# Desktop paper trimmer: product brief

**Who and why**
- Scrapbookers, card makers and teachers trim photographs, paper and card at a crowded table. Large office cutters are heavy and take up the whole table.
- We want a light, flat hand paper trimmer that lives in a drawer.

**What it must do**
- Cut 12 inch square (304.8 mm), A4 and Letter sheets anywhere on the sheet, in one stroke, in either direction.
- Cut three sheets of 80 g/m² paper, or 0.3 mm card, with a push of 20 N at most.
- Cut square to the sheet's edge within 1 mm over 12 inches.
- Show widths from the cut up to 14 inches (356 mm, Legal), in inches and millimetres, true within 1 mm.
- Let the user see the sheet right up to the cut.

**Size and mass**
- Put away: at most 420 x 160 x 25 mm.
- At most 250 g.

**Safety and abuse**
- No finger can reach the cutting edge, either while cutting or while loading paper.
- The user renews a blunt edge without tools.
- It stays on its feet when opened.
- It survives an occasional bump at the far end of anything that opens: 15 N sideways at table level, 5 N on anything raised.
- Indoor use, with damp or gluey fingers.

**Business**
- 50,000 a year.
- Factory cost below US$4, for a shop price near US$15.

**Who makes it**
- We have our own toolroom and assembly line. Regular suppliers cover extrusion, die casting, sheet metal, wire forming, plastics moulding, turning, heat treatment, grinding, printing and catalogue hardware.

The designer's answer:

## What 250 g and a drawer rule out

A guillotine needs two steel edges as long as the cut. At 305 x 20 x 2 mm each weighs 96 g, so the pair takes 192 g of the 250 g before there is a bed. A small blade that slides along the cut weighs under a gram and works in both directions. It needs something to guide it and something to hold the paper, and one slotted rail can do both.

The bed is 308 mm long between two raised fences, 3.2 mm more than a 12 inch sheet. The lands that form the fences also house the rail's ends, which brings the base to a length of 360 mm. It is 141 mm deep.

## Measuring 356 mm from a 141 mm base

The cut lies 26 mm from the back edge, which leaves 115 mm of bed in front. A fixed bed that reads to 356 mm would be 382 mm deep, against the 160 mm allowed. A single pull-out ruler also fails: even 160 mm long in a 160 mm base, it ends less than 300 mm from the cut.

The long side of the base has the room. An arm with a 286.5 mm bar lies in a recess along the front edge and swings out 90 degrees. Its marks reach 400 mm from the cut. Its pivot is placed 10 mm from the line of the left fence, so the open arm's edge continues the fence. The bed's marks run to 114 mm and the arm's take over at 116 mm, all counted from the cut.

With marks alone the user would have to count ticks, so numbers are pad-printed beside them, at every 10 mm and every inch. On the arm the two scales leave 15.5 - 4 - 3.5 = 8 mm between them, which holds two rows of figures 2.5 mm high. On the bed the millimetres stand to the right of their rule, and the inches on the land beside the fence. The model leaves the ink out.

## Lifting the rail

A hinge along the back edge would block any offcut wider than 26 mm. I hinge the rail at its left end, on one 2 x 45 mm steel pin square to the cut. The blade then rises straight out of its channel, and paper passes freely front and back.

The rail cannot fold flat on the table. The slider's fin stands 13.3 mm above the pin, and the pin is only 8.5 mm above the table. The rail therefore stops at 155 degrees, where its heel comes up under a shelf in the base.

A stop just past upright would be simpler to reach, but it would take the whole bump: 5 N x 370 mm / 5.5 mm = 340 N. At 155 degrees the rail bends on to the table at about 2.5 N (0.015 N/mm x 160 mm). The table takes the rest, and with the rail's own weight the shelf sees about 190 N.

## Clamping and latching

Two ribs under the rail, 2 mm wide and 0.3 mm proud, press on the sheet from 5.2 mm either side of the cut. The pin's eyes are oblong by 0.4 mm, so the hinge end can rise on card.

The latch could catch lengthwise or across. Hinge and catch are 350 mm apart, and 0.1 % of shrinkage scatter in each of two mouldings adds up to 0.7 mm. That would use more than half of a 1.2 mm catch. So it catches across the rail: a spring tongue in the base carries a 4 mm nose, and the rail's hook is 7.6 mm long, which leaves 1.8 mm to spare at each end. Both faces slope at 45 degrees. They draw the rail down on to the sheet, and they let go if someone pulls the tab without pressing the button.

## Blade, channel and slider

The blade is 0.5 mm hardened 420 stainless, because fingers are damp. Its point is a symmetrical V with edges at 35 degrees to the bed, so it slices in either direction. The point runs 1.4 mm below the bed in a channel 1.8 mm wide and 2.4 mm deep. That leaves 1 mm under the point and 0.65 mm at each side.

The slot splits the rail into two strips 15.5 mm wide and 358 mm long, which a side push could spread. Beads along the slot's edges run inside four runners on the slider, and these tie the strips together.

The slider must not slide down a raised rail. Four prongs, each with a pad set 0.2 mm into the slot's wall, hold it by friction. A prong 1.2 x 2.9 mm and 8.5 mm long gives 4.5 N/mm at most, so each pad presses with up to 0.9 N. The slider weighs about 0.03 N.

Barbs on the same prongs hold it down. A fingernail under each end of the cap releases them, so the blade is renewed together with its slider and nobody grips bare steel.

## What the US$4 decides

At 50,000 a year, moulds pay for themselves and handwork does not. Every spring is therefore moulded into a piece that exists anyway: latch tongue, arm catch, arm detent and slider prongs. An extruded rail would have a cheap tool, but would need separate ears, lugs and tab.

- **Base:** ABS, one open shell with 2 mm walls and 1.2 mm ribs. Polypropylene is cheaper but shrinks about three times as much, which hurts the marks. The nose, the shelf and the land over the arm's tip stand over openings, so two mould halves form them. Only the pin's hole needs a side core.
- **Rail:** clear polycarbonate, 3.5 mm thick, in a polished mould. Acrylic is clear too, but cracks more easily from the slot's corners and the 3 mm ears. Side cores form the eyes and the hook's face. The gate is at the hinge end, so both strips fill alike.
- **Slider:** ABS moulded round the finished blade, with two slides for the prongs and barbs.
- **Blade:** pierced and blanked from annealed strip, hardened, then ground.
- **Arm:** ABS, a channel section with cross ribs, from two mould halves. Its numbers and the base's are pad-printed before assembly.
- **Bought:** hinge pin, M3 large washer, 2.5 x 6 screw for plastics, and six push-in rubber feet. The outer feet stand beyond both ends of the blade's stroke.

## Keeping the arm straight

The arm drops to a 4.3 mm thick neck that passes under the bed. Open, the neck and a long tail bear on stops about 29 mm apart. A 15 N bump at the tip gives 15 x 286.5 = 4,300 N mm at the neck. Over a section of 15.2 x 4.3 mm that is 26 MPa. A peg under the tip ends 0.2 mm above the table and keeps the arm level with the bed.

## Order of assembly

1. Mould the slider round the blade.
2. Turn the base over, place the arm's hub on its boss with the arm 70 degrees out, and fit washer and screw.
3. Push in the feet.
4. Turn the base upright, lay the rail in its notches and press in the pin from the back.
5. Snap the slider into the slot.

## Check against the brief

- **Sheets, one stroke, both ways:** met. The bed is 308 mm and the travel 316 mm; at the tighter end the blade clears the sheet by 0.5 mm.
- **Three sheets or 0.3 mm card, 20 N:** to be tested. I expect about 15 N.
- **Square within 1 mm:** to be tested. Play in the notches and slot adds up to 0.5 mm, before the rail flexes.
- **Widths to 356 mm:** met: the marks reach 400 mm, with printed numbers beside them. **True within 1 mm:** to be tested, as it depends on shrinkage.
- **Seeing the sheet:** met, through the clear rail, except under the slider's cap.
- **Size:** met as drawn, 376 x 141 x 21.8 mm of the 420 x 160 x 25 mm allowed; whether the slider with a sprung blade stays within the 25 mm height is to be checked. **Mass:** met, 204 g of 250 g.
- **Finger safety:** met while cutting, as the cap and rail cover the blade: the cap reaches 21 mm either way from the point, the blade only 4 mm. Missed while loading: with the rail raised, the point stands 1.4 mm proud of the clamping ribs. For one sheet the rail need only be lifted a little. Before release the blade must be sprung, so that its point draws back into the slot, beyond a fingertip's reach, unless the user presses the slider down; that makes the slider dearer, and how far the point must rise is to be tried with a soft dummy of a small fingertip. The model still has the blade fixed in the slider, without a spring.
- **Renewal without tools:** met by the layout; the force, estimated at 11 N, is to be tested.
- **Stays on its feet:** met by calculation. Base and arm hold about 230 N mm against about 100 N mm from the open rail. The margin is small, and about 0.4 N on the open tab tips a loose trimmer, so the rail is laid back by hand. Whether a rail let fall tips it is still to be tried; if so, the base needs a weight at its right end, out of the 46 g left.
- **15 N sideways:** to be tested. The nominal stress is moderate, but the R1 corner where neck meets bar is a local peak, so this is an occasional load only. If the corner whitens or cracks, it needs a larger radius.
- **5 N on the raised rail:** to be tested. Even the whole 5 N, 365 mm from the ears, gives only about 41 MPa at the tops of the beads, where polycarbonate yields at about 60 MPa. The test must include the pin and its seats, which carry the reaction to the shelf's load.
- **Damp or gluey fingers:** met for damp, with a stainless blade and a zinc-plated pin and washer. Solvent glue on the polycarbonate and on the printed numbers is to be tested.
- **Cost:** not costed, so the US$4 isn't shown until moulds, parts, printing and assembly are priced. The moulded-in springs, the one-piece rail and the short list of bought parts serve it; printing two pieces adds to it.

Three other points stay open. An arm that overhangs the table bends for good at 5 to 6 N downward: its neck must become thicker, or the buyer must say whether the arm may be limited to use over a table. The slider's drag will fall as its prongs creep; what remains after warm storage has to be measured against the slider's weight. A pull of about 12 N on the tab opens the latch without the button. Whether the blade's upward push in a cut can open it too, or free the barbs, must be tested; if so, their 45-degree faces must lie flatter.

design.py (build123d, millimetres) builds the pieces and their assembly, and ends with product, the parts list, where each made piece names the folder of its shop programs. Its other words: bodies: what moves as one, the first standing still; joins: how the copies of a body hold; joints: a tree, each at 0 in the pose drawn; after: joints that move first; holds_by: the pair that keeps a setting, or hand, or load; stops: copies that meet at the end of a range; followers: pushed along until they touch; order: each copy with the way it comes from, and how far; show: about six seconds of the product at work; limbs: a latch, tab or flap that bends as part of its piece; carries: the load of its use; yearly: how many are made in a year; spec: the ratings, loads, sizes and flows of such a product; turn: leaves its place by turning.

FILE: design.py
"""Sliding-blade paper trimmer, 12 inch."""
from math import cos, radians, sin, tan

from build123d import *


INCH = 25.4
WALL, RIB, DRAFT, ROOT_R = 2, 1.2, 1, 0.6
PLAY = 0.2  # running fits between mouldings
TICK_VEE, GRID_VEE, BED_VEE = (0.35, 0.2), (0.8, 0.11), (0.6, 0.08)  # width and depth of engraved lines
RAIL_INCH, RAIL_MM = {1: 2.5, 2: 3.5, 4: 4.5, 8: 5.5}, {1: 2.5, 5: 4, 10: 6}  # every so many ticks: their length
WIDTH_INCH, WIDTH_MM = {1: 1.5, 2: 2.2, 4: 3, 8: 4}, {1: 1.5, 5: 2.5, 10: 3.5}  # the same on bed and arm

# Base
LENGTH, WIDTH, CORNER_R, EDGE_R = 360, 141, 7.5, 1
BOTTOM, LEDGE, BED, LAND = 1.5, 3.4, 10, 12.5  # heights above the table
UNDER = BED - WALL
FENCE_X = 154  # the bed takes a 12 inch sheet (304.8) and A4 (297)
CUT_Y, FLOOR_END = 44.5, 176
CHANNEL_W, CHANNEL_DEEP = 1.8, 2.4
GRID, GRID_COLUMNS, GRID_ROWS = INCH / 4, range(4, 45), range(1, 16)
NOTCH_AT, NOTCH_R = (132, -57.5), 9.5
LEDGE_LEAD = 0.6
RIBS_X, RIBS_Y = (-110, -55, 55, 110), (-22, 12)
FOOT_D, FOOT_H, STEM_D, STEM_L, STEM_GRIP, SOCKET_T = 10, BOTTOM, 5, 5.5, 0.4, 1.4
FEET = [(-172.5, -63), (172.5, -63), (-161, 56), (171, 52), (0, 58), (0, -42)]  # beyond both ends of the stroke

# Rail
RAIL_X0, RAIL_X1, RAIL_W, RAIL_R, END_T = -180.5, 183.5, 39, 1.5, 3
RAIL_T, END_H, REBATE_W, REBATE_H = 3.5, 2, 10.4, 2.5
BEAD_Y, BEAD_H, BEAD_SLOPE, CLAMP_W, CLAMP_H = 5.2, 1, 75, 2, 0.3
BEAD_FOOT = BEAD_Y + BEAD_H / tan(radians(BEAD_SLOPE))
RAIL_Z = BED + CLAMP_H
SLOT_X0, SLOT_X1, SLOT_W = RAIL_X0 + END_T, RAIL_X1 - END_T, 8
GUIDE_W = RAIL_W + 0.3  # the lands locate the rail sideways
HEART_L, HEART_W, PETAL_R, PETAL_RIM = 10, 6, 2.2, 1.3
INNER_PETAL = [(-1.5, 2), (6, 2), (6, 10), (3, 12.5), (-1.5, 12.5)]
OUTER_PETAL = [(2.5, 0.5), (12.5, 0.5), (11, 6.5), (6, 10), (2.5, 5.5)]
TAB_T, INNER_PETAL_H, OUTER_PETAL_H = 1.8, 2.5, 3

# Hinge: the rail folds back to a stop, short of where the slider's fin would meet the table; pushed further, it bends on to the table;
# the pin lies two diameters or more inside the land's top, end and corner;
HINGE_X, HINGE_Z, HINGE_ROOM, OPEN = -175, 8.5, 6, 155
SHELF_X, SHELF_Z, SHELF_W = HINGE_X + 3, 6.5, 32  # the open stop, between the ears
HEEL_R = 3  # the rail's end clears the table as it folds back, also with the eyes' play taken up
EAR_T, EAR_R, FLOAT = 3, 4, 0.4  # oblong eyes let the shut rail ride on card
PIN_D, PIN_L, PIN_Y, PIN_GRIP = 2, 45, 67, 0.02
ENTRY_D, ENTRY_Y = 2.4, 66.5  # the pin's knurl passes the skirt's corner freely

# Latch: it catches across the rail, so the lengths of the two mouldings don't count
LUG_X0, LUG_X1, LUG_T, LUG_LEAD, LUG_SLOPE = 171.5, 179.5, 3.5, 2.5, 30
CATCH_Z, CATCH_L, CATCH_H, CATCH_OUT, CATCH_LAND, CATCH_GAP = 5.3, 4, 4.5, 1.5, 0.4, 0.3
CATCH_X, HOOK_Z = (LUG_X0 + LUG_X1) / 2, CATCH_Z + CATCH_OUT + CATCH_GAP  # on a sheet, the sloping faces press the rail down
TONGUE_ROOT, TONGUE_T, TONGUE_GAP, UNLATCH = 155, 2.3, 1.8, 5
TONGUE_Y = CUT_Y - RAIL_W / 2 + LUG_T + CATCH_OUT + CATCH_GAP
BUTTON = [(181, 25), (189, 25), (191, 34), (181, 34)]

# Slider
SLIDER_X, CAP_L, CAP_W, INDEX_W = -117, 42, 24.6, 0.6
SLIDER_Z = RAIL_Z + RAIL_T + BEAD_H
RIM_H, CREST, INDEX_DEEP = 1.2, 7, 0.4
CONTOURS = [(RIM_H, CAP_L, CAP_W), (1.9, 38, 24.2), (2.5, 25, 23.8), (3.5, 13.5, 23),
            (5, 7.5, 20.5), (6.3, 4.5, 14.5), (CREST, 2, 6.5)]  # height, length and width
KEEL_L, KEEL_W, KEEL_H = 19, SLOT_W - PLAY, 4.4
BARB_X, BARB_L, BARB_OUT, BARB_LAND, PRONG_Z = 19, 3, 0.7, 0.3, -1.5
BARB_Z = REBATE_H - RAIL_T - BEAD_H - BARB_OUT
PAD_X, PAD_R, PAD_PRESS = 18, 0.7, 0.2  # drawn free: the slot's walls bend each prong in by so much
RUNNER_L, RUNNER_Y = 4.5, 8
WEB_L, WEB_T, CORE_L, CORE_TIP = 11, 2.4, 9, 2.6
FIN_CORES = [(side * y, roof, wide) for y, roof, wide in ((1.95, 4.8, 1.5), (6.5, 3.9, 4.2)) for side in (1, -1)]

# Blade
BLADE_W, BLADE_H, BLADE_T, BLADE_R, SLOPE, BEVEL = 8, 8.3, 0.5, 0.3, 35, 12
SHANK_W, SHOULDER_Y, KEY_D, KEY_PITCH, KEY_Y = 5, 4.3, 1.2, 3.6, 6.3
TIP_Z = BED - 1.4
POINT = Location((0, 0, TIP_Z - SLIDER_Z), (90, 0, 0))  # the blade's place in the slider

# Swing arm
SWING, SWING_R = 90, 10
PIVOT = PIVOT_X, PIVOT_Y = SWING_R - FENCE_X, SWING_R - WIDTH / 2  # open, the arm's edge lies in line with the fence
ARM_W, ARM_X0, ARM_X1 = 15.5, SWING_R + 0.3, 296.8
ARM_Z = LEDGE + PLAY / 2
ARM_H, INNER = BED - ARM_Z, ARM_W - SWING_R  # its height, and its inner edge from the pivot
HUB_R, HUB_H, HUB_FILLET, GUSSET_X, TAIL_Y = 7.5, UNDER - PLAY - ARM_Z, 1, 24, 9.5
ROOT_WALL, BAY_R = 3.5, 4
TAIL = [(0, TAIL_Y), (-26, TAIL_Y), (-28, 5.5), (-28, 2.5), (-4, -6)]
STOP_T, NECK_STOP_Y, TAIL_STOP_Y, BRACE_R, BRACE_ARC = 1.6, (-8.8, -6.2), (13, 21), 22, (21, 41)
FINGER_R, FINGER_T, FINGER_ROOT, NOSE_ANGLE, NOSE_R = 27, 3, 168, 113, 1.5  # detent spring
RAMP = [(0, 0), (1.6, -1.6), (2.4, -1.6), (2.4, 4.4), (1.6, 4.4)]  # the nose climbs 20 degrees and drops behind 45
RAMP_PRESS, PAST = 1.2, 2.5  # the ramp's crest lies so many degrees short of the open nose, which presses the arm home
PEG_X, PEG_Y, PEG_D, ARM_RIBS = 290, -4.4, 5, range(50, 290, 48)
LIP_L, LIP_W, LIP_T, LIP_LEAD = 5, 10, 2.4, (3, 1.5)  # on the arm's tip, under the land
JAW_ROOT, JAW_TIP, JAW_Y, JAW_SLIT, JAW_OUT = 129.5, 149.5, PIVOT_Y + INNER - WALL + 0.1, 1.2, 1.2  # leaf in the ledge
BOSS_D, PILOT_D, PILOT_DEEP, SCREW_D, SCREW_L = 6.5, 2, 5.7, 2.5, 6
WASHER_D, WASHER_BORE, WASHER_T = 9, 3.2, 0.8  # DIN 9021 M3


def level(z):
    return Plane.XY.offset(z)


def span(x0, x1, y0, y1, mode=Mode.ADD):
    """A rectangle between two pairs of sides."""
    with Locations(((x0 + x1) / 2, (y0 + y1) / 2)):
        Rectangle(abs(x1 - x0), abs(y1 - y0), mode=mode)


def drafted(amount, mode=Mode.ADD, angle=DRAFT):
    """Extrudes the last sketch along z with draft: a wall narrows away from it, a cut widens."""
    solids = []
    for prism in extrude(amount=amount, dir=(0, 0, 1), mode=Mode.PRIVATE).solids():
        ends = prism.faces().filter_by(Plane.XY).sort_by(Axis.Z, reverse=amount < 0)
        start = Plane(ends[0].center(), z_dir=(0, 0, amount))
        solids.append(prism.draft(prism.faces() - ends, start, -angle if mode == Mode.SUBTRACT else angle))
    add(solids, mode=mode)


def vee(wide, deep):
    """Section of an engraved line."""
    Polygon((0, -deep), (wide, deep), (-wide, deep), align=None)


def engrave_scale(zero, along, across, pitch, numbers, lengths, section=TICK_VEE):
    """Ticks counted from the point zero; lengths = {every so many ticks: their length}."""
    edge, ticks = Plane(zero, x_dir=along, z_dir=Vector(along).cross(Vector(0, 0, 1))), []
    for every, length in lengths.items():
        with BuildSketch(edge, mode=Mode.PRIVATE) as row:
            with Locations(*[(n * pitch, 0) for n in numbers if max(k for k in lengths if n % k == 0) == every]):
                vee(*section)
        ticks += extrude(row.sketch, length, dir=across, mode=Mode.PRIVATE).solids()
    add(ticks, mode=Mode.SUBTRACT)


def catch(out):
    """Section of a catch: a face at 45 degrees that lets go when it is pulled, and a lead-in."""
    Polygon((-0.5, 0), (0, 0), (out, out), (out, out + CATCH_LAND), (0, CATCH_H), (-0.5, CATCH_H), align=None)


def base_form(inset=0):
    """The base as a solid; with an inset, the room inside walls of that thickness."""
    guide, trough = GUIDE_W / 2 + inset, min(inset, RIB)
    with BuildPart() as form:
        with BuildSketch(level(BOTTOM)):
            RectangleRounded(LENGTH - 2 * inset, WIDTH - 2 * inset, CORNER_R - inset)
        drafted(LAND - BOTTOM - inset)
        if not inset:
            fillet(form.edges().group_by(Axis.Z)[-1], EDGE_R)
        with BuildSketch(level(BED - inset)):  # bed between the fences, and the rail's notches in the lands
            Rectangle(2 * (FENCE_X + inset), 2 * WIDTH)
            span(-LENGTH, LENGTH, CUT_Y - guide, CUT_Y + guide)
        drafted(LAND, Mode.SUBTRACT)
        with BuildSketch(level(BED - CHANNEL_DEEP - trough)):  # blade channel, with thin walls against sink
            span(-LENGTH, LENGTH, CUT_Y - CHANNEL_W / 2 - trough, CUT_Y + CHANNEL_W / 2 + trough)
        drafted(LAND, Mode.SUBTRACT)
        with BuildSketch(level(LEDGE - inset)):  # arm recess and finger notch
            span(PIVOT_X, FENCE_X + inset, -WIDTH, PIVOT_Y)
            span(PIVOT_X + SWING_R - inset, FENCE_X + inset, PIVOT_Y, PIVOT_Y + INNER + inset)
            with Locations(PIVOT):
                Circle(SWING_R - inset, mode=Mode.SUBTRACT)
            with Locations(NOTCH_AT):
                Circle(NOTCH_R + inset)
        drafted(LAND, Mode.SUBTRACT)
        with BuildSketch(level(BOTTOM)) as slits:  # room for the rail's ears and lugs; frees the latch tongue and the jaw
            span(-LENGTH, HINGE_X + HINGE_ROOM + inset, CUT_Y - guide, CUT_Y + guide)
            span(FLOOR_END - inset, LENGTH, CUT_Y - guide, CUT_Y + guide)
            span(LUG_X0 - WALL - inset, LENGTH, CUT_Y + RAIL_W / 2 - LUG_T - ROOT_R - inset, CUT_Y + guide)
            span(TONGUE_ROOT - inset, LENGTH, CUT_Y - guide, TONGUE_Y + TONGUE_T + TONGUE_GAP + inset)
            if not inset:
                span(PIVOT_X + PEG_X - PEG_D + 1, FENCE_X - RIB, -WIDTH, JAW_Y)
                span(JAW_ROOT, FENCE_X - RIB, JAW_Y - CATCH_H - JAW_SLIT, JAW_Y + JAW_SLIT)
                span(JAW_ROOT, JAW_TIP, JAW_Y - CATCH_H, JAW_Y, Mode.SUBTRACT)
                span(TONGUE_ROOT, LENGTH / 2, TONGUE_Y, TONGUE_Y + TONGUE_T, Mode.SUBTRACT)
                fillet(slits.vertices().filter_by(lambda v: round(v.X, 1) in (JAW_ROOT, TONGUE_ROOT)), ROOT_R - PLAY)
        drafted(LAND, Mode.SUBTRACT, DRAFT / 2)
        if not inset:
            with BuildSketch(Plane.YZ.offset(PIVOT_X)), Locations((-WIDTH / 2, LEDGE)):  # leads the arm on to the ledge
                RegularPolygon(LEDGE_LEAD, 4)
            extrude(amount=PEG_X, mode=Mode.SUBTRACT)
    return form.part


def make_base():
    with BuildPart() as base:
        add(base_form())
        with BuildPart(mode=Mode.SUBTRACT) as hollow:  # ribbed underside
            add(base_form(WALL))
            with BuildPart(mode=Mode.SUBTRACT):
                with BuildSketch(level(LAND - WALL)):
                    with Locations(*[(x, 0) for x in RIBS_X]):
                        Rectangle(RIB, WIDTH)
                    with Locations(*[(0, y) for y in RIBS_Y]):
                        Rectangle(LENGTH, RIB)
                drafted(LEDGE + WALL - LAND, angle=DRAFT / 2)
            flats = hollow.faces().filter_by(Plane.XY)
            bays = flats.filter_by_position(Axis.Z, UNDER - PLAY, BED).filter_by_position(Axis.X, RIBS_X[0], RIBS_X[-1])
            fillet(bays.edges() + flats.group_by(Axis.Z)[-1].edges(), ROOT_R)
        for x, y in FEET:  # sockets for the feet's stems
            roof = (LAND if abs(x) > FENCE_X and y < 0 else BED) - WALL
            with BuildSketch(level(roof)), Locations((x, y)):
                Circle(STEM_D / 2 + SOCKET_T)
                Circle((STEM_D - STEM_GRIP) / 2, mode=Mode.SUBTRACT)
            drafted(FOOT_H - roof, angle=DRAFT / 2)

        with BuildSketch(level(UNDER)), Locations(PIVOT):  # the arm's neck sweeps this, up to the skirt's end
            span(-HUB_R, GUSSET_X, -ARM_X0, TAIL_Y)
            with Locations((-HUB_R, -ARM_X0)):
                Circle(HUB_FILLET + PLAY)
        drafted(-UNDER, Mode.SUBTRACT, DRAFT / 2)
        with BuildSketch(level(UNDER)), Locations(PIVOT):  # stops for the open arm's neck and tail, and the detent's ramp
            span(-HUB_R - STOP_T, -HUB_R, *NECK_STOP_Y)
            span(TAIL_Y, TAIL_Y + STOP_T, *TAIL_STOP_Y)
            SlotArc(CenterArc((0, 0), BRACE_R, *BRACE_ARC), STOP_T)
            with PolarLocations(FINGER_R + FINGER_T / 2 + NOSE_R - RAMP_PRESS, 1, NOSE_ANGLE - SWING + PAST):
                Polygon(*RAMP, align=None)
        drafted(LEDGE - UNDER, angle=DRAFT / 2)
        with Locations((*PIVOT, (LEDGE + UNDER) / 2)):  # pivot boss
            Cylinder(BOSS_D / 2, UNDER - LEDGE)
        with Locations(Location((*PIVOT, LEDGE), (180, 0, 0))):
            Hole(PILOT_D / 2, PILOT_DEEP)
        with BuildSketch(level(ARM_Z + LIP_T + PLAY)):  # the land covers the stowed arm's lip
            span(FENCE_X - WALL, FENCE_X + LIP_L + RIB, -WIDTH, JAW_Y)
        drafted(-UNDER, Mode.SUBTRACT, DRAFT / 2)
        with BuildSketch(Plane((JAW_TIP, JAW_Y, LEDGE), x_dir=(0, 0, 1), z_dir=(1, 0, 0))):  # clicks behind the arm's inner wall
            catch(JAW_OUT)
        extrude(amount=-CATCH_L)

        with BuildSketch(Plane.XZ.offset(-WIDTH / 2)), Locations((HINGE_X, HINGE_Z)):  # for the hinge pin
            Circle((PIN_D - PIN_GRIP) / 2)
        extrude(amount=WIDTH / 2 - PIN_Y + PIN_L, mode=Mode.SUBTRACT)
        with Locations(Location((HINGE_X, WIDTH / 2, HINGE_Z), (-90, 0, 0))):  # its way in through the skirt
            Hole(ENTRY_D / 2, WIDTH / 2 - ENTRY_Y)
        with BuildSketch(Plane.XZ.offset(-CUT_Y)):  # shelf on the cross wall: the open rail's heel bears on its sloping underside
            span(SHELF_X, HINGE_X + HINGE_ROOM + WALL / 2, BOTTOM, SHELF_Z)
            with Locations(Location((HINGE_X, HINGE_Z), OPEN)):
                span(-LAND, LAND, RAIL_Z - HINGE_Z, LAND, Mode.SUBTRACT)
        extrude(amount=SHELF_W / 2, both=True)
        with BuildSketch(Plane((CATCH_X, TONGUE_Y, CATCH_Z), x_dir=(0, -1, 0), z_dir=(-1, 0, 0))):  # latch nose
            catch(CATCH_OUT)
        extrude(amount=CATCH_L / 2, both=True)
        with BuildSketch(level(BOTTOM)):  # release button on the tongue's end
            Polygon(*BUTTON, align=None)
            span(LUG_X1 - ROOT_R, BUTTON[0][0], TONGUE_Y, TONGUE_Y + TONGUE_T)
        drafted(BED - BOTTOM, angle=DRAFT / 2)
        with BuildSketch(level(UNDER)):  # hollow below
            Polygon(*BUTTON, align=None)
            offset(amount=-WALL)
        drafted(-UNDER, Mode.SUBTRACT)

        xs, ys = [n * GRID - FENCE_X for n in GRID_COLUMNS], [CUT_Y - n * GRID for n in GRID_ROWS]  # from the fence and the cut
        with BuildSketch(Plane.XZ.offset(-ys[0] - GRID / 4)), Locations(*[(x, BED) for x in xs]):
            vee(*GRID_VEE)
        extrude(amount=ys[0] - ys[-1] + GRID / 2, dir=(0, -1, 0), mode=Mode.SUBTRACT)
        with BuildSketch(Plane.YZ.offset(xs[0] - GRID / 4)), Locations(*[(y, BED) for y in ys]):
            vee(*GRID_VEE)
        extrude(amount=xs[-1] - xs[0] + GRID / 2, dir=(1, 0, 0), mode=Mode.SUBTRACT)
        # Two rules along the fence, as faint as the grid, give the width from the cut, up to where the open arm's begin
        engrave_scale((ROOT_R - FENCE_X, CUT_Y, BED), (0, -1, 0), (1, 0, 0), INCH / 8, range(1, 37), WIDTH_INCH, BED_VEE)
        engrave_scale((PIVOT_X, CUT_Y, BED), (0, -1, 0), (-1, 0, 0), 1, range(2, 115), WIDTH_MM, BED_VEE)
    return base.part


def make_rail():
    """Origin: underside, on the cut line, in the middle of the bed."""
    half, drop = RAIL_W / 2, HINGE_Z - RAIL_Z
    with BuildPart() as rail:
        with BuildSketch() as plan:
            span(RAIL_X0, RAIL_X1, -half, half)
            fillet(plan.vertices(), RAIL_R)
        drafted(RAIL_T + END_H)
        with BuildSketch(Plane.XZ) as heel:  # rounded at the hinge end
            span(RAIL_X0, LENGTH, 0, RAIL_T + END_H)
            fillet(heel.vertices().group_by(Axis.X)[0].sort_by(Axis.Y)[-1], HEEL_R)
        extrude(amount=RAIL_W, both=True, mode=Mode.INTERSECT)
        with BuildSketch(level(RAIL_T)):  # the end walls stay higher, and stop the slider
            span(SLOT_X0, SLOT_X1, -RAIL_W, RAIL_W)
        extrude(amount=END_H, mode=Mode.SUBTRACT)
        with BuildSketch(Plane.YZ.offset(SLOT_X0)), Locations((0, RAIL_T)):  # the slot's edges are beads for the slider's runners
            Trapezoid(2 * BEAD_FOOT, BEAD_H, BEAD_SLOPE, align=(Align.CENTER, Align.MIN))
        extrude(amount=SLOT_X1 - SLOT_X0)
        with BuildSketch(Plane.YZ.offset(SLOT_X0)) as slot:  # slot
            Rectangle(REBATE_W, 2 * REBATE_H)
            chamfer(slot.vertices(), (REBATE_W - SLOT_W) / 2)
            Rectangle(SLOT_W, 2 * (RAIL_T + END_H))
        extrude(amount=SLOT_X1 - SLOT_X0, mode=Mode.SUBTRACT)
        with BuildSketch():  # the rail rests on two ribs, which clamp the sheet beside the blade
            span(-FENCE_X, FENCE_X, REBATE_W / 2, REBATE_W / 2 + CLAMP_W)
            mirror(about=Plane.XZ)
        extrude(amount=-CLAMP_H)

        with BuildPart():  # hinge ears
            with BuildSketch() as ear:
                span(RAIL_X0, HINGE_X + HINGE_ROOM, half - EAR_T, half)
                fillet(ear.vertices().group_by(Axis.X)[0].sort_by(Axis.Y)[-1], RAIL_R)
            drafted(-RAIL_Z, angle=DRAFT / 2)
            with BuildSketch(Plane.XZ) as cheek:
                span(RAIL_X0, HINGE_X + EAR_R, drop - EAR_R, 0)
                fillet(cheek.vertices().group_by(Axis.Y)[0], EAR_R)
            extrude(amount=-RAIL_W, mode=Mode.INTERSECT)
            mirror(about=Plane.XZ)
        with BuildSketch(Plane.XZ), Locations((HINGE_X, drop - FLOAT / 2)):  # their eyes
            SlotCenterToCenter(FLOAT, PIN_D + PLAY, rotation=90)
        extrude(amount=RAIL_W, both=True, mode=Mode.SUBTRACT)
        with BuildPart():  # two tapered lugs steer the rail between the lands
            with BuildSketch():
                span(LUG_X0, LUG_X1, half - LUG_T, half)
            drafted(HOOK_Z - CATCH_H - RAIL_Z, angle=DRAFT / 2)
            split(bisect_by=Plane((0, half - LUG_LEAD, HOOK_Z - CATCH_H - RAIL_Z), z_dir=(0, 1, -tan(radians(LUG_SLOPE)))), keep=Keep.BOTTOM)
            mirror(about=Plane.XZ)
        with BuildSketch(Plane((CATCH_X, LUG_T - half, HOOK_Z - RAIL_Z), x_dir=(0, 1, 0), z_dir=(-1, 0, 0))):  # latch hook
            catch(CATCH_OUT)
        extrude(amount=(LUG_X1 - LUG_X0) / 2 - PLAY, both=True)

        with BuildSketch():  # lift tab: four dished petals round a heart
            span(SLOT_X1, RAIL_X1 + HEART_L, -HEART_W / 2, HEART_W / 2)
        extrude(amount=TAB_T)
        for petal, height in ((INNER_PETAL, INNER_PETAL_H), (OUTER_PETAL, OUTER_PETAL_H)):
            with BuildSketch() as pair:
                Polygon(*[(RAIL_X1 + x, y) for x, y in petal], align=None)
                fillet(pair.vertices(), PETAL_R)
                mirror(about=Plane.XZ)
            extrude(amount=height)
            with BuildSketch(level(TAB_T)):
                add(pair.sketch)
                offset(amount=-PETAL_RIM)
                span(SLOT_X1, RAIL_X1, -half, half, Mode.SUBTRACT)
            extrude(amount=height - TAB_T, mode=Mode.SUBTRACT)

        engrave_scale((-FENCE_X, half, RAIL_T), (1, 0, 0), (0, -1, 0), INCH / 8, range(97), RAIL_INCH)  # 12 inches
        engrave_scale((-FENCE_X, -half, RAIL_T), (1, 0, 0), (0, 1, 0), 1, range(306), RAIL_MM)  # 305 mm
    return rail.part

def make_slider():
    """Moulded round the blade, and renewed with it. Origin: on the rail's beads, over the blade's point."""
    root, out = (KEEL_W - PLAY) / 2, KEEL_W / 2 + BARB_OUT
    with BuildPart() as slider:
        for z, length, width in CONTOURS:  # oval cap that sweeps up into the finger fin
            with BuildSketch(level(z)):
                Ellipse(length / 2, width / 2)
        loft()
        extrude(slider.faces().sort_by(Axis.Z)[0], RIM_H)
        with Locations((0, 0, CREST)):  # index notch over the cut line
            Box(CAP_L, INDEX_W, 2 * INDEX_DEEP, mode=Mode.SUBTRACT)
        with BuildSketch():  # hollow keel
            Rectangle(KEEL_L, KEEL_W)
            RectangleRounded(KEEL_L - 2 * RIB, KEEL_W - 2 * RIB, ROOT_R, mode=Mode.SUBTRACT)
        drafted(-KEEL_H, angle=DRAFT / 2)
        with BuildSketch():  # web that holds the blade down to its shoulders
            Rectangle(WEB_L, WEB_T)
        extrude(amount=TIP_Z + SHOULDER_Y - SLIDER_Z)
        with BuildSketch(level(PRONG_Z)):  # four spring prongs
            span(KEEL_L / 2 - RIB + PLAY, BARB_X, root - RIB, root)
            mirror(about=Plane.XZ)
            mirror(about=Plane.YZ)
        extrude(amount=-KEEL_H - PRONG_Z)
        with BuildSketch(Plane.YZ.offset(BARB_X), Plane.YZ.offset(BARB_L - BARB_X)):  # their barbs let go when the cap is prised up
            Polygon((root, -KEEL_H), (out, BARB_Z - BARB_LAND), (out, BARB_Z), (root, BARB_Z + out - root), align=None)
            mirror(about=Plane.YZ)
        extrude(amount=-BARB_L)
        with BuildSketch(level(PRONG_Z)):  # their pads rub on the slot's walls, so the slider stays where it is left
            with GridLocations(2 * PAD_X, SLOT_W + 2 * (PAD_PRESS - PAD_R), 2, 2):
                Circle(PAD_R)
        extrude(amount=BARB_Z - PRONG_Z)
        with BuildSketch(Plane.YZ.offset(KEEL_L / 2), Plane.YZ.offset(RUNNER_L - KEEL_L / 2)):  # runners tie the rail's halves
            Polygon((BEAD_Y + PLAY / 2, 0), (BEAD_FOOT + PLAY / 2, -BEAD_H), (RUNNER_Y, -BEAD_H), (RUNNER_Y, 0), align=None)
            mirror(about=Plane.YZ)
        extrude(amount=-RUNNER_L)
        for y, roof, wide in FIN_CORES:  # the fin is cored out
            for z, length, width in ((0, CORE_L, wide), (roof, CORE_TIP, wide - 2 * PLAY)):
                with BuildSketch(level(z)), Locations((0, y)):
                    RectangleRounded(length, width, 2 * PLAY)
            loft(mode=Mode.SUBTRACT)
        add(POINT * make_blade(), mode=Mode.SUBTRACT)
    return slider.part


def make_blade():  # a V that cuts both ways, with its origin at the point; its shoulders seat it in the slider's mould
    s, c, half = sin(radians(SLOPE)), cos(radians(SLOPE)), SHANK_W / 2
    run = BLADE_T / tan(radians(BEVEL))
    with BuildPart() as blade:
        with BuildSketch() as plan:
            Polygon((0, 0), (half, half * s / c), (half, SHOULDER_Y), (-half, SHOULDER_Y), (-half, half * s / c), align=None)
            span(-BLADE_W / 2, BLADE_W / 2, SHOULDER_Y, BLADE_H)
            fillet(plan.vertices().filter_by(lambda v: v.Y > half), BLADE_R)
            with Locations((0, KEY_Y)), GridLocations(KEY_PITCH, 0, 2, 1):
                Circle(KEY_D / 2, mode=Mode.SUBTRACT)
        extrude(amount=BLADE_T / 2, both=True)
        for side in (1, -1):  # both edges are bevelled on both faces
            with BuildSketch(Plane((0, 0, 0), x_dir=(-side * s, c, 0), z_dir=(side * c, s, 0))):
                Polygon((0, 0), (run, BLADE_T), (-run, BLADE_T), (-run, -BLADE_T), (run, -BLADE_T), align=None)
            extrude(amount=BLADE_W, both=True, mode=Mode.SUBTRACT)
    return blade.part


def make_swing_arm():
    """Origin: underside, on the pivot."""
    with BuildPart() as arm:
        with BuildSketch() as hub:  # hub with its neck, gusset and tail, and the detent's finger and nose
            Polygon((0, -HUB_R), (ARM_X0, -HUB_R), (ARM_X0, -SWING_R + ROOT_R), (GUSSET_X, 0), (GUSSET_X, INNER - PLAY), *TAIL, align=None)
            Circle(HUB_R)
            SlotArc(CenterArc((0, 0), FINGER_R, NOSE_ANGLE, FINGER_ROOT - NOSE_ANGLE), FINGER_T)
            fillet([hub.vertices().sort_by_distance(corner)[0] for corner in ((ARM_X0, -HUB_R), (FINGER_T - FINGER_R, TAIL_Y))], HUB_FILLET)
            with PolarLocations(FINGER_R + FINGER_T / 2, 1, NOSE_ANGLE):
                Circle(NOSE_R)
        drafted(HUB_H, angle=DRAFT / 2)
        Hole((BOSS_D + PLAY) / 2)
        with BuildSketch():
            span(ARM_X0, ARM_X1, -SWING_R, INNER)
        drafted(ARM_H)
        with BuildPart(mode=Mode.SUBTRACT) as channel:  # with cross ribs
            with BuildSketch(level(ARM_H - WALL)) as bays:  # toward the neck the walls thicken and the channel ends in a round
                walls = [(ARM_X0 + WALL, ROOT_WALL), (ARM_RIBS[0], WALL), (ARM_X1 - WALL, WALL)]
                Polygon(*[(x, t - SWING_R) for x, t in walls], *[(x, INNER - t) for x, t in reversed(walls)], align=None)
                fillet(bays.vertices().group_by(Axis.X)[0], BAY_R)
                with Locations(*[(x, 0) for x in ARM_RIBS]):
                    Rectangle(RIB, 2 * ARM_W, mode=Mode.SUBTRACT)
            drafted(WALL - ARM_H, angle=-DRAFT)
            fillet(channel.edges() - channel.edges().group_by(Axis.Z)[0], ROOT_R / 2)
        with BuildSketch(level(ARM_H - WALL)), Locations((PEG_X, PEG_Y)):  # peg that keeps the open arm level
            Circle(PEG_D / 2)
            Circle(PEG_D / 2 - RIB, mode=Mode.SUBTRACT)
        drafted(PLAY - UNDER, angle=DRAFT / 2)
        with BuildSketch(Plane.YZ.offset(ARM_X1 + LIP_L)) as lip:  # lip that slides under the land
            span(INNER - WALL - ROOT_R - LIP_W, INNER - WALL - ROOT_R, 0, LIP_T)
            chamfer(lip.vertices().group_by(Axis.Y)[-1].sort_by(Axis.X)[-1], *LIP_LEAD, reference=lip.edges().sort_by(Axis.Y)[-1])
        extrude(amount=-LIP_L - WALL / 2)

        zero = PIVOT_Y - CUT_Y  # open, both scales count from the cut
        engrave_scale((zero, -SWING_R, ARM_H), (1, 0, 0), (0, 1, 0), INCH / 8, range(37, 127), WIDTH_INCH)  # to 15 3/4 inches
        engrave_scale((zero, INNER, ARM_H), (1, 0, 0), (0, -1, 0), 1, range(116, 401), WIDTH_MM)  # to 400 mm
    return arm.part


def make_hinge_pin():  # the knurl at its back end, drawn plain, bites into the land
    with BuildPart() as pin:
        Cylinder(PIN_D / 2, PIN_L, align=(Align.CENTER, Align.CENTER, Align.MIN))
        chamfer(pin.edges().filter_by(GeomType.CIRCLE), 0.3)
    return pin.part


def make_pivot_screw():  # pan head, for plastics
    r = SCREW_D / 2
    with BuildPart() as screw:
        with BuildSketch(Plane.XZ):
            Polygon((0, -SCREW_L), (0.25, -SCREW_L), (r, 2 - SCREW_L), (r, 0), (2.4, 0), (2.4, 1.2), (1.65, 2.05), (0, 2.05), align=None)
        revolve(axis=Axis.Z)
    return screw.part


def make_pivot_washer():
    with BuildPart() as washer:
        Cylinder(WASHER_D / 2, WASHER_T, align=(Align.CENTER, Align.CENTER, Align.MIN))
        Hole(WASHER_BORE / 2)
    return washer.part


def make_foot():  # push-in rubber foot
    with BuildPart() as foot:
        Cone(0.42 * FOOT_D, FOOT_D / 2, FOOT_H, align=(Align.CENTER, Align.CENTER, Align.MAX))
        Cylinder(STEM_D / 2, STEM_L, align=(Align.CENTER, Align.CENTER, Align.MIN))
        chamfer(foot.edges().group_by(Axis.Z)[-1], ROOT_R)
    return foot.part


if __name__ == "__main__":
    foot, slider = make_foot(), Location((SLIDER_X, CUT_Y, SLIDER_Z))
    assembly = Compound(children=[
        Location((0, 0, 0)) * make_base(),  # Base-1
        Location((0, CUT_Y, RAIL_Z)) * make_rail(),  # Rail-1
        Location((HINGE_X, PIN_Y, HINGE_Z), (90, 0, 0)) * make_hinge_pin(),  # Hinge pin-1
        slider * make_slider(),  # Slider-1
        slider * POINT * make_blade(),  # Blade-1
        Location((*PIVOT, ARM_Z)) * make_swing_arm(),  # Swing arm-1
        Location((*PIVOT, LEDGE - WASHER_T)) * make_pivot_washer(),  # Pivot washer-1
        Location((*PIVOT, LEDGE - WASHER_T), (180, 0, 0)) * make_pivot_screw(),  # Pivot screw-1
        *[Location((x, y, FOOT_H)) * foot for x, y in FEET],  # Foot
    ])

STROKE = [SLOT_X0 + CAP_L / 2 - SLIDER_X, SLOT_X1 - CAP_L / 2 - SLIDER_X]
FOOT_COPIES = [f"Foot-{n + 1}" for n in range(len(FEET))]
product = {
    "name": "Sliding-blade paper trimmer, 12 inch",
    "yearly": 50000,
    "pieces": {
        "Base": {"folder": "base", "material": "ABS", "finish": "#e2e2e6 plastic"},
        "Rail": {"folder": "rail", "material": "PC", "finish": "clear"},
        "Slider": {"folder": "slider", "material": "ABS", "finish": "#2dbcc6 plastic"},
        "Blade": {"folder": "blade", "material": "stainless steel 420", "finish": "stainless steel"},
        "Swing arm": {"folder": "swing_arm", "material": "ABS", "finish": "#2dbcc6 plastic"},
        "Hinge pin": {"bought": f"knurled hinge pin {PIN_D} x {PIN_L}", "material": "mild steel S235", "finish": "zinc steel", "grams": 1.1},
        "Pivot washer": {"bought": "large washer DIN 9021 M3", "material": "mild steel S235", "finish": "zinc steel", "grams": 0.3},
        "Pivot screw": {"bought": f"TAPPING {SCREW_D}x{SCREW_L}"},
        "Foot": {"bought": f"push-in rubber foot {FOOT_D} x {FOOT_H}, stem {STEM_D}", "material": "rubber", "finish": "black rubber", "grams": 0.4},
    },
    "bodies": {"base": ["Base-1"], "rail": ["Rail-1"], "slider": ["Slider-1", "Blade-1"], "arm": ["Swing arm-1"]},
    "joins": [
        ["Slider-1", "Blade-1", "overmould"],
        ["Hinge pin-1", "Base-1", "press"],
        ["Rail-1", "Base-1", "snap"],  # the latch tongue springs aside as the hook passes
        ["Slider-1", "Rail-1", "snap"],  # the prongs spring inward as the barbs pass, in or out
        *[[name, "Base-1", "press"] for name in FOOT_COPIES],
    ],
    "joints": [
        {"name": "lift", "type": "hinge", "on": "base", "moves": "rail", "at": [HINGE_X, CUT_Y, HINGE_Z], "axis": [0, -1, 0],
         "range": [0, OPEN], "after": {"latch": UNLATCH}, "holds_by": "hand"},
        {"name": "cut", "type": "slide", "on": "rail", "moves": "slider", "at": [SLIDER_X, CUT_Y, SLIDER_Z], "axis": [1, 0, 0], "range": STROKE,
         "holds_by": ["prong", "Rail-1"]},
        {"name": "swing", "type": "hinge", "on": "base", "moves": "arm", "at": [*PIVOT, ARM_Z], "axis": [0, 0, -1],
         "range": [0, SWING], "holds_by": ["jaw", "Swing arm-1"]},  # stowed; open, the detent holds it
    ],
    "limbs": [
        {"name": "latch", "of": "Base-1", "box": [[TONGUE_ROOT + ROOT_R, BUTTON[0][1] - 0.1, 0], [LENGTH, BUTTON[-1][1] + 0.1, RAIL_Z]],
         "at": [TONGUE_ROOT, TONGUE_Y + TONGUE_T / 2, CATCH_Z], "axis": [0, 0, 1], "range": [0, UNLATCH]},
        {"name": "detent", "of": "Swing arm-1", "box": [[-FINGER_R - FINGER_T, TAIL_Y + HUB_FILLET + 1, -1], [0, FINGER_R + 2 * FINGER_T, HUB_H + 1]],
         "at": [PIVOT_X - FINGER_R + FINGER_T / 2, PIVOT_Y + TAIL_Y, ARM_Z + HUB_H / 2], "axis": [0, 0, -1], "range": [0, 4]},
        {"name": "jaw", "of": "Base-1", "box": [[JAW_ROOT + ROOT_R, JAW_Y - CATCH_H - ROOT_R, 0], [JAW_TIP + 1, JAW_Y + ROOT_R, UNDER]],
         "at": [JAW_ROOT, JAW_Y - CATCH_H / 2, (BOTTOM + LEDGE) / 2], "axis": [0, 1, 0], "range": [0, 4]},
        {"name": "prong", "of": "Slider-1", "box": [[KEEL_L / 2 + PLAY, 0, -KEEL_H - 1], [CAP_L / 2, SLOT_W, PRONG_Z / 2]],  # one of four alike
         "at": [SLIDER_X + KEEL_L / 2, CUT_Y + (KEEL_W - PLAY - RIB) / 2, SLIDER_Z + (PRONG_Z - KEEL_H) / 2], "axis": [0, 0, -1], "range": [0, 5]},
    ],
    "followers": [{"joint": limb, "between": [limb, other], "toward": -1}
                  for limb, other in (("detent", "Base-1"), ("jaw", "Swing arm-1"), ("prong", "Rail-1"))],
    "stops": [
        *[{"joint": "lift", "at": end, "between": ["Rail-1", "Base-1"]} for end in (0, OPEN)],
        {"joint": "latch", "at": UNLATCH, "between": ["latch", "Base-1"]},
        *[{"joint": "cut", "at": end, "between": ["Slider-1", "Rail-1"]} for end in STROKE],
        *[{"joint": "swing", "at": end, "between": ["Swing arm-1", "Base-1"]} for end in (0, SWING)],
    ],
    "order": [
        {"put": ["Base-1"]},
        {"put": ["Swing arm-1"], "turn": {"at": [*PIVOT, 0], "axis": [0, 0, -1], "angle": SWING - 20}, "from": [0, 0, -1], "travel": 15},
        {"put": ["Pivot washer-1"], "from": [0, 0, -1], "travel": 10},
        {"put": ["Pivot screw-1"], "from": [0, 0, -1], "travel": 10},
        {"put": FOOT_COPIES, "from": [0, 0, -1], "travel": 10},
        {"put": ["Rail-1"], "from": [0, 0, 1], "travel": 15},
        {"put": ["Hinge pin-1"], "from": [0, 1, 0], "travel": PIN_L + 5},
        {"group": "cutter", "steps": [
            {"put": ["Blade-1"]},
            {"put": ["Slider-1"], "from": [0, 0, 1], "travel": 10}]},
        {"put": ["@cutter"], "from": [0, 0, 1], "travel": 15},
    ],
    "carries": [{"on": ["Slider-1"], "newtons": 40}],
    "spec": {"size": [376, WIDTH, SLIDER_Z + CREST], "grams": 204,
             "loads": [{"on": "Slider-1", "newtons": 15, "way": [1, 0, 0]}, {"joint": "swing", "newtons": 15},
                       {"joint": "lift", "newtons": 5}]},
    "show": [
        {"move": {"swing": SWING}, "seconds": 1},
        {"move": {"latch": UNLATCH}, "seconds": 0.3},
        {"move": {"lift": OPEN}, "seconds": 1},
        {"move": {"lift": 0}, "seconds": 1},
        {"move": {"latch": 0, "cut": STROKE[0]}, "seconds": 0.4},
        {"move": {"cut": STROKE[1]}, "seconds": 1.5},
        {"move": {"cut": 0, "swing": 0}, "seconds": 1.3},
    ],
}
